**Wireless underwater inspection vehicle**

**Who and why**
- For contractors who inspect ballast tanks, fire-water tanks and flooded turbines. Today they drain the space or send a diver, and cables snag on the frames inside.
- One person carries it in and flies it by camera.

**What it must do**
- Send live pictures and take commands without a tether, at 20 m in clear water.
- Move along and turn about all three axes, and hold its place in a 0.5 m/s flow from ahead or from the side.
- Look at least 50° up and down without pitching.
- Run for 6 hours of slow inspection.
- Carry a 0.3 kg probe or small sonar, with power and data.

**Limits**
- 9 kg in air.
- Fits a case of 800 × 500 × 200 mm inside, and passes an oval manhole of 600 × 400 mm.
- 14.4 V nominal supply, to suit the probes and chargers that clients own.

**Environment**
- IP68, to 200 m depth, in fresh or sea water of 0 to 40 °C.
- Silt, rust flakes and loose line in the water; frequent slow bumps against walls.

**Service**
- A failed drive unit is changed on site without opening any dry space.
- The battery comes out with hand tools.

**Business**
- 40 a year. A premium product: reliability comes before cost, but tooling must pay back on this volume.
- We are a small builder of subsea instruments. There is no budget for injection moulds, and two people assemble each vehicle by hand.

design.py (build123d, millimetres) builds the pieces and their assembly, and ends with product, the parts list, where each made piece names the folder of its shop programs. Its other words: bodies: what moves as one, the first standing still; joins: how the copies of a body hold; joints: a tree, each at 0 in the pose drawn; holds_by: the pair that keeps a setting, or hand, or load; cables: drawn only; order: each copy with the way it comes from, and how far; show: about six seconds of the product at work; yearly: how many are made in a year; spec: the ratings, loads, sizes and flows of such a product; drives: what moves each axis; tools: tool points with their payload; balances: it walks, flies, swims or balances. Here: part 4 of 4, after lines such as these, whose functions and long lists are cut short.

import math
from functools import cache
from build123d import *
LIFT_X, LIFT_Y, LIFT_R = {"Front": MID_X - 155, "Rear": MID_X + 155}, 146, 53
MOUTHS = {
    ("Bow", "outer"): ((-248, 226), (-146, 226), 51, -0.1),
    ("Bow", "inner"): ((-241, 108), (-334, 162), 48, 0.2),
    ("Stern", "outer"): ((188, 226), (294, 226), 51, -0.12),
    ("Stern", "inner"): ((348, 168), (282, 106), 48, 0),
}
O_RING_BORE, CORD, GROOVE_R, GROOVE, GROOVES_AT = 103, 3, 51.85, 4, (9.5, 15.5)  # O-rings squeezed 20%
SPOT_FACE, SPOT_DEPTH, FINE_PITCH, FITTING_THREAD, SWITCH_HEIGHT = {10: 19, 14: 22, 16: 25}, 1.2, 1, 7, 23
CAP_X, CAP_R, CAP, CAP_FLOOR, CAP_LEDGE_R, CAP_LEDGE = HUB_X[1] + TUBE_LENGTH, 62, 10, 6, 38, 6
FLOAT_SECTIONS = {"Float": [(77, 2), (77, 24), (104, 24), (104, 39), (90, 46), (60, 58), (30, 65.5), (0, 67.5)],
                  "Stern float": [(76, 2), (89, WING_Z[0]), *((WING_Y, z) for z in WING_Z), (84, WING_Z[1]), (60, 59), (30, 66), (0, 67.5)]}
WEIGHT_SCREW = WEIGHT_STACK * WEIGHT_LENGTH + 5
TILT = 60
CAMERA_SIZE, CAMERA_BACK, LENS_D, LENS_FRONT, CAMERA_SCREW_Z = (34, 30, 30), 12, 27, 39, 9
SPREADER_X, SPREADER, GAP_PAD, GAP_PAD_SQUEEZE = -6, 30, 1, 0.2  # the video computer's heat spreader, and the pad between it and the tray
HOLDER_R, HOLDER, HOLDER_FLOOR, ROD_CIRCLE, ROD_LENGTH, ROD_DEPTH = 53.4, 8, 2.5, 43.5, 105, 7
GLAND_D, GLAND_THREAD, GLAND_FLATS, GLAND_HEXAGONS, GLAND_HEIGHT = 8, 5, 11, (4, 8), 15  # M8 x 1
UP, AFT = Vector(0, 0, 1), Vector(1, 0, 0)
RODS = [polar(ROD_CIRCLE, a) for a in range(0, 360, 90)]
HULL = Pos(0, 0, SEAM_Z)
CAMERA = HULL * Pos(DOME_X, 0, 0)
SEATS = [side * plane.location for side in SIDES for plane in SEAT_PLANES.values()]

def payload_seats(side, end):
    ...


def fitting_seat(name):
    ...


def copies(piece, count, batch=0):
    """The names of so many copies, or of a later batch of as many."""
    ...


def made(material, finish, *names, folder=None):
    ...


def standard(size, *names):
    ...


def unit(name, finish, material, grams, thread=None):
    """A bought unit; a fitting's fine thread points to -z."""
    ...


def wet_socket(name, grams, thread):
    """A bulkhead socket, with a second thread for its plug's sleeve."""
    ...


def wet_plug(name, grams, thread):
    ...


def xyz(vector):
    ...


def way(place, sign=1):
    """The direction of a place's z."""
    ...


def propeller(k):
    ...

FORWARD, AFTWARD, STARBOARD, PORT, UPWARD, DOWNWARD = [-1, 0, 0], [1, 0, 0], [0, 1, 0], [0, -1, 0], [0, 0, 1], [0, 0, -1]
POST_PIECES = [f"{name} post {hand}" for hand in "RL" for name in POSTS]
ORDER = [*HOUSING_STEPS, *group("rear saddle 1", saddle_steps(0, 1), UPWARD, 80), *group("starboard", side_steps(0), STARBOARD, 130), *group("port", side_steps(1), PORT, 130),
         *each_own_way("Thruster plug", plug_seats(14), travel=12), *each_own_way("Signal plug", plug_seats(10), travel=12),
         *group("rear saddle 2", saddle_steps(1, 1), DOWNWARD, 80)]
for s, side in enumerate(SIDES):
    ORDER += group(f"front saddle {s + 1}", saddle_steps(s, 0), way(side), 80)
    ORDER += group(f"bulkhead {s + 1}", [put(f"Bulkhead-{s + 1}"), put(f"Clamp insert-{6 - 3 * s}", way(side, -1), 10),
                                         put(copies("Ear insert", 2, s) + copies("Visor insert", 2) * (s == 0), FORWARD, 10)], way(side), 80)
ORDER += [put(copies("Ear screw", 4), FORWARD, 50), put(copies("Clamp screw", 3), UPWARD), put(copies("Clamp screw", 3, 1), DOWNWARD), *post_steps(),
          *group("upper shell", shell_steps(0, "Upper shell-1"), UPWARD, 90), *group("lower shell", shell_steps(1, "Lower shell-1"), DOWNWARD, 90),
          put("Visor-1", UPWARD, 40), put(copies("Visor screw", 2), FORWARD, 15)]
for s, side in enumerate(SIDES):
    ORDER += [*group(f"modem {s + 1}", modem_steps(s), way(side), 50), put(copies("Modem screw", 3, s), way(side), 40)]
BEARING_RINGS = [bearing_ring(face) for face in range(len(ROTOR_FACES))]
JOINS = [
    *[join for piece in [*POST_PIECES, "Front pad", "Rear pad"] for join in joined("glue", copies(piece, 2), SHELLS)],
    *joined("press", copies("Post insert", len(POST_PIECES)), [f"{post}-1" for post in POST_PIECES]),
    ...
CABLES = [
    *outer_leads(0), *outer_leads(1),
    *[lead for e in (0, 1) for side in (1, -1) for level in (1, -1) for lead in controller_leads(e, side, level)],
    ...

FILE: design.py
THRUSTERS = [f"{side} {name}" for side in ("starboard", "port") for name in ("bow", "front lift", "rear lift", "stern")]


def swim(seconds, tilt, *turns):
    """Turns of the bow, front lift, rear lift and stern thrusters, alike on both sides."""
    return {"move": {"tilt": tilt, **{name: 360 * count for name, count in zip(THRUSTERS, turns * 2)}}, "seconds": seconds, "steady": True}


YELLOW, BLACK, ANODISED, ALUMINIUM = "#f7b80a plastic", "#262626 plastic", "black anodised", "aluminium 6061-T6"
SERVO, SWITCH = "geared micro servo 5 V 0.2 N m", "rotary main switch 24 V 5 A, M14, rated to 300 m"

product = {
    "name": "Wireless underwater inspection vehicle",
    "yearly": 40,
    "pieces": {
        **made("ABS", YELLOW, "Upper shell", "Lower shell"),
        **made("PA12", BLACK, *POST_PIECES, "Front pad", "Rear pad", "Front block", "Rear block", "Visor", *[f"{end} {kind} duct" for end, kind in MOUTHS],
               *[f"{end} lift {half}" for end in LIFT_X for half in ("carrier", "cover")],
               "Saddle", "Bulkhead", "Camera bracket", "Cell holder"),
        **made("PA12", "#262626 paint", "Modem bracket"),
        **made("PA12", "#a8a8a8 plastic", "Cradle"),
        **made(ALUMINIUM, ANODISED, "Side frame", "Bow frame", "Stern frame"),
        **made("resin", BLACK, "Stator frame"),
        **made("resin", YELLOW, "Propeller R", "Propeller L", "Rotor cap"),
        **made("phenolic laminate", "#3a2a1e plastic", "Bearing ring R", "Bearing ring L"),
        **made("phenolic laminate", BLACK, "Stator race"),
        **made("stainless steel 430", "#202020 paint", "Yoke"),
        **made(ALUMINIUM, ANODISED, "Hub", "Tube", "Collar", "Dome ring"),
        "Rear cap": {"folder": "rear_cap", "material": ALUMINIUM, "finish": ANODISED, "threads": [
            {"male": False, "d": 4, "pitch": 0.7, "from": [*xyz(p), -CAP_LEDGE], "to": [*xyz(p), ROD_DEPTH + 1 - CAP_LEDGE]} for p in RODS]},
        **made("aluminium 5052-H32", "aluminium", "Tray"),
        **made(ALUMINIUM, "aluminium", "Tray guide"),
        **made("foam", "#d8d2c0 plastic", *FLOAT_SECTIONS, "Wing float"),
        **made("stainless steel 316", "stainless steel", "Trim weight", "Lamp body"),
        **made("nickel silver", "nickel silver", "End strip", "Link strip"),
        **made("acrylic", "#ffffff plastic", "Lamp lens"),
        **made("resin", "clear", "Modem cover"),
        **made("FR4", "green plastic", "Stator board", "Control board", "Power board", "Modem board"),
        **made("FR4", "white plastic", "Lamp board", "Modem panel"),
        "Magnet ring": unit("axial 24-pole NdFeB N50M Halbach ring magnet 75 x 59 x 2, poles of 10 deg and tangential segments of 5 deg, bonded and epoxy coated",
                            "#202020 paint", "steel", 25),
        "Stator winding": unit("three-phase winding of 18 flat coils of litz wire, class 180, 16 V 25 A", "copper", "copper", 19),
        "Stator potting": unit("alumina-filled epoxy potting compound, 1.2 W/m K, cures at 25 C, serves to 150 C", BLACK, "epoxy resin", 10),
        "Lamp resin": unit("clear polyurethane potting compound", "clear", "polyurethane resin", 6),
        "Lamp gland": unit("underwater cable gland M8 x 1 for 4 mm cable, with O-ring and strain relief, rated to 30 bar", "stainless steel", "stainless steel 316", 10) | {
            "threads": [{"male": True, "d": GLAND_D, "pitch": FINE_PITCH, "from": [0, 0, 0], "to": [0, 0, -GLAND_THREAD]}]},
        "Modem resin": unit("clear polyurethane potting compound", "clear", "polyurethane resin", 139),
        "Dome": unit("acrylic dome port 110 x 5, flanged, rated to 300 m", "clear", "acrylic", 115),
        "Liner": unit("EPDM rubber strip 16 x 1.5", "black rubber", "rubber EPDM", 10),
        "Cable clip": unit("twin cable clip, for bonding with epoxy", BLACK, "PA6", 1),
        "Thruster socket": wet_socket("underwater bulkhead socket M14, 3 poles, 30 A, with O-ring and a lead with an MR30 plug", 14, 14),
        "Signal socket": wet_socket("underwater bulkhead socket M10, 4 poles, 24 V 3 A, with O-ring and lead", 6, 10),
        "Modem socket": wet_socket("underwater bulkhead socket M10, 4 poles, 24 V 3 A, with O-ring and lead", 6, 10),
        "Thruster plug": wet_plug("angled underwater plug for 8 mm cable, 3 poles, 30 A, keyed", 9, 14),
        "Signal plug": wet_plug("angled underwater plug for 4 mm cable, 4 poles, 3 A, keyed", 3, 10),
        "Modem plug": wet_plug("angled underwater plug for 4 mm cable, 4 poles, 3 A, keyed", 3, 10),
        "Leak probe": unit("sponge-tipped leak probe with lead, self-adhesive", "#d8d2c0 plastic", "FR4", 0.3),
        "Port plug": unit("blanking plug M16 with O-ring", ANODISED, ALUMINIUM, 14, 16),
        "Vent plug": unit("vent and pressure relief plug M10 with O-ring", "stainless steel", "stainless steel 316", 26, 10),
        "Main switch": unit(SWITCH, BLACK, ALUMINIUM, 24, 14),
        "Switch knob": unit(SWITCH, "#2a5fa8 paint", ALUMINIUM, 4),
        "Charge socket": unit("underwater bulkhead socket M10, 2 poles, 24 V 8 A", "stainless steel", "stainless steel 316", 22, 10),
        "Depth sensor": unit("pressure sensor M10, 30 bar, I2C 3.3 V", ANODISED, ALUMINIUM, 13, 10),
        "Payload socket": unit("underwater bulkhead socket M10, 4 poles, 24 V 3 A", "stainless steel", "stainless steel 316", 18, 10),
        "Service socket": unit("underwater bulkhead socket M14, 8 poles, for tether or Ethernet, with screw cap", "stainless steel", "stainless steel 316", 60, 14),
        "Cap knob": unit("pull knob M4", BLACK, "PA6", 1) | {"threads": [{"male": True, "d": 4, "pitch": 0.7, "from": [0, 0, 0], "to": [0, 0, -6]}]},
        "Float washer": unit("heavy washer M4, DIN 7349", "stainless steel", "stainless steel 316", 1),
        "Camera": unit("4K block camera with 3x zoom, 5 V 3 W", "#3a3a3a plastic", "ABS", 55) | {"threads": [
            {"male": False, "d": 2, "pitch": 0.4, "from": [CAMERA_BACK, 0, z], "to": [CAMERA_BACK - 5, 0, z]} for z in (-CAMERA_SCREW_Z, CAMERA_SCREW_Z)]},
        "Servo": unit(SERVO, BLACK, "ABS", 13),
        "Servo horn": unit(SERVO, "white plastic", "PA6", 1),
        "Tilt bush": unit("flanged polymer plain bush 4 x 6", "white plastic", "acetal (POM)", 0.1),
        "Video computer": unit("single-board video computer with Ethernet and three RS-485 ports, heat spreader on its back, 5 V 7 W", "green plastic", "FR4", 60),
        "Gap pad": unit(f"soft thermal gap pad {SPREADER} x {SPREADER} x {GAP_PAD}, 3 W/m K, self-adhesive", "grey rubber", "silicone", 2.7),
        "Motor controller": unit("sensorless brushless controller 7 to 26 V 30 A, with current limit and MR30 socket", "#1c3f8f plastic", "FR4", 10),
        "Battery protection": unit("4S lithium-ion protection board with balancer, thermistor and XT60 socket, 14.4 V 50 A", "green plastic", "FR4", 20),
        "Pack thermistor": unit("NTC thermistor 10k, B 3950, insulated, with lead", BLACK, "epoxy resin", 0.3),
        "Thermistor socket": unit("latching wire-to-wire socket, 2 poles, 3 A, keyed", "white plastic", "PA6", 0.3),
        "Desiccant": unit("silica gel bag 10 g", "white plastic", "paper", 10),
        "Receiver": unit("photodiode head with 475 nm filters and preamplifier, 5 V", BLACK, "ABS", 5),
        "Cell": unit("lithium-ion cell 18650, 3.6 V 3.5 Ah 10 A, in a nickel-plated steel can", "#2f7d4f plastic", "steel DC01", 47),
        "Spigot O-ring": {"bought": f"ORING {O_RING_BORE}x{CORD}", "material": "rubber NBR"},
        "Dome O-ring": {"bought": "ORING 107x2", "material": "rubber NBR"},
        **standard("INSERT M3x4", "Block insert", "Payload insert", "Visor insert", "Duct insert"),
        **standard("INSERT M4x6", "Post insert", "Clamp insert", "Ear insert", "Saddle insert"),
        **standard("INSERT M5x7", "Thruster insert"),
        **standard("CLINCH M3", "Cover nut", "Modem nut"),
        **standard("STANDOFF M3x8", "Board standoff"), **standard("STANDOFF M2.5x8", "Computer standoff"),
        **standard("ISO4762 M2x6", "Camera screw"), **standard("ISO4762 M2.5x6", "Computer screw"), **standard("ISO4762 M2.5x12", "Ring screw"),
        **standard("ISO4762 M3x6", "Block screw", "Duct screw", "Guide screw", "Board screw"),
        **standard("ISO4762 M3x8", "Lamp screw", "Cover screw"),
        **standard("ISO4762 M3x10", "Visor screw", "Bracket screw"), **standard("ISO4762 M3x20", "Modem screw"),
        **standard("ISO4762 M4x16", "Shell screw"), **standard("ISO4762 M4x20", "Clamp screw"), **standard(f"ISO4762 M4x{WEIGHT_SCREW}", "Weight screw"),
        **standard("ISO4762 M4x40", "Stern float screw", "Ear screw"), **standard("ISO4762 M4x80", "Float screw"),
        **standard("ISO4762 M5x12", "Corner bolt"), **standard("ISO4762 M5x16", "Lift bolt"),
        **standard("ISO10642 M3x6", "Lock screw"), **standard("TAPPING 2.2x6.5", "Servo screw"), **standard("ISO2338 4x10", "Tilt pin"),
        **standard(f"ROD M4x{ROD_LENGTH}", "Tie rod"), **standard("ISO10511 M4", "Rod nut"),
        **standard("ISO4035 M10x1", "Socket nut"), **standard("ISO2338 2.5x6", "Guide peg"),
    },
    "bodies": {
        "hull": ["Hub-1"],
        **{f"{name} rotor": [propeller(k), *BEARING_RINGS[2 * k:2 * k + 2], *copies("Magnet ring", 2, k), *copies("Yoke", 2, k), *copies("Rotor cap", 2, k)]
           for k, name in enumerate(THRUSTERS)},
        "camera": ["Cradle-1", "Camera-1", *copies("Camera screw", 2), "Tilt pin-1", "Servo horn-1"],
        "knob": ["Switch knob-1"],
    },
    "joins": JOINS,
    "joints": [
        *[{"name": name, "type": "hinge", "on": "hull", "moves": f"{name} rotor", "at": xyz(seat.position), "axis": way(seat)} for name, seat in zip(THRUSTERS, SEATS)],
        {"name": "tilt", "type": "hinge", "on": "hull", "moves": "camera", "at": xyz(CAMERA.position), "axis": STARBOARD, "range": [-TILT, TILT]},
        {"name": "main switch", "type": "hinge", "on": "hull", "moves": "knob", "at": xyz(fitting_seat("Main switch").position), "axis": way(fitting_seat("Main switch")),
         "range": [0, 90], "holds_by": ["Main switch-1", "Switch knob-1"]}],
    # A thruster gives 29 N at 16 V and 25 A, at about 0.4 N m and 6,000 rpm: 10.2 V of back voltage and 5.7 V in 0.23 ohm.
    # The heat leaves through 0.2 of filled epoxy and a race on both faces. At the rated torque the coils are 24 K over the water; the peak's 141 W
    # would take them to 95 K, and the control board allows it for ten seconds at a time.
    "drives": [
        *[{"joint": name, "by": [f"Stator winding-{k + 1}", f"Magnet ring-{2 * k + 1}"], "rated": 0.2, "peak": 0.4, "speed": 36000} for k, name in enumerate(THRUSTERS)],
        {"joint": "tilt", "by": ["Servo-1", "Servo horn-1"], "rated": 0.1, "peak": 0.2, "speed": 60}],
    "tools": [{"on": "Camera-1", "at": xyz(CAMERA.position - AFT * LENS_FRONT), "payload_kg": 0},
              {"on": "Front block-1", "at": xyz(payload_seats(HULL, "Front")[0].position), "payload_kg": 0.3}],  # a probe or a small sonar
    "balances": True,

    # 14.4 V, 40 A at most: sixteen cells (4S4P, 200 Wh) > protection board > power board, where a shunt measures all of it, and two branches part:
    # Drives, 30 A: 40 A fuse in a holder > two FETs > eight motor controllers (each limited to 25 A) > wet sockets and plugs > 8 mm leads > stators.
    #   The FETs conduct only while the main switch is on and the control board arms them. That board gives the speed signals, and scales them down
    #   to 30 A in all (8 N from each of four thrusters). It reads the pack's thermistor, and lowers that limit from 45 C to 8 A at 55 C, which still brings
    #   the vehicle up, before the protection board cuts off at 65 C. At 38 A its current monitor opens the FETs by itself; the link stays up.
    # All else, 6 A: 10 A fuse > a FET, which the main switch opens too > control board. There each outlet has a self-resetting fuse of its own:
    #   two headlamps (5 W each, with their own current drivers and a dimming line), two optical modems (0.7 A while they send, dark otherwise), and the
    #   payload socket (2 A and an RS-485 pair), which is dead until a payload is switched on. The charge socket feeds the pack through a fuse and a diode,
    #   whose leakage a resistor bleeds off, so its pins are dead too.
    # 5 V, 3 A, from the control board's converter: video computer > camera by a flat cable; tilt servo.
    # 3.3 V, 0.3 A, from its regulator: controller, inertial unit, current monitor, pack thermistor, depth sensor and three leak probes.
    # The 6 hours hold for slow inspection, at 30 W: computer, camera and boards 13, lamps at 60% 6, modems 3, four thrusters at 0.8 N each 8.
    # The leads to the camera are a hand longer than drawn, so that they can be plugged before the collar goes in
    "cables": CABLES,
    "order": ORDER,
    "show": [{"light": True, "seconds": 0.5}, swim(1.3, 0, 0, 3, 3, 0), swim(1.5, -TILT, 4, 4, 4, 4), swim(1.8, TILT, 8, 5, 3, 8), swim(1.2, 0, 5, 3, 1, 5)],
    "spec": {"size": [700, 452, None], "grams": 9000, "volts": 14.4, "ip": 68, "run_hours": 6},
}
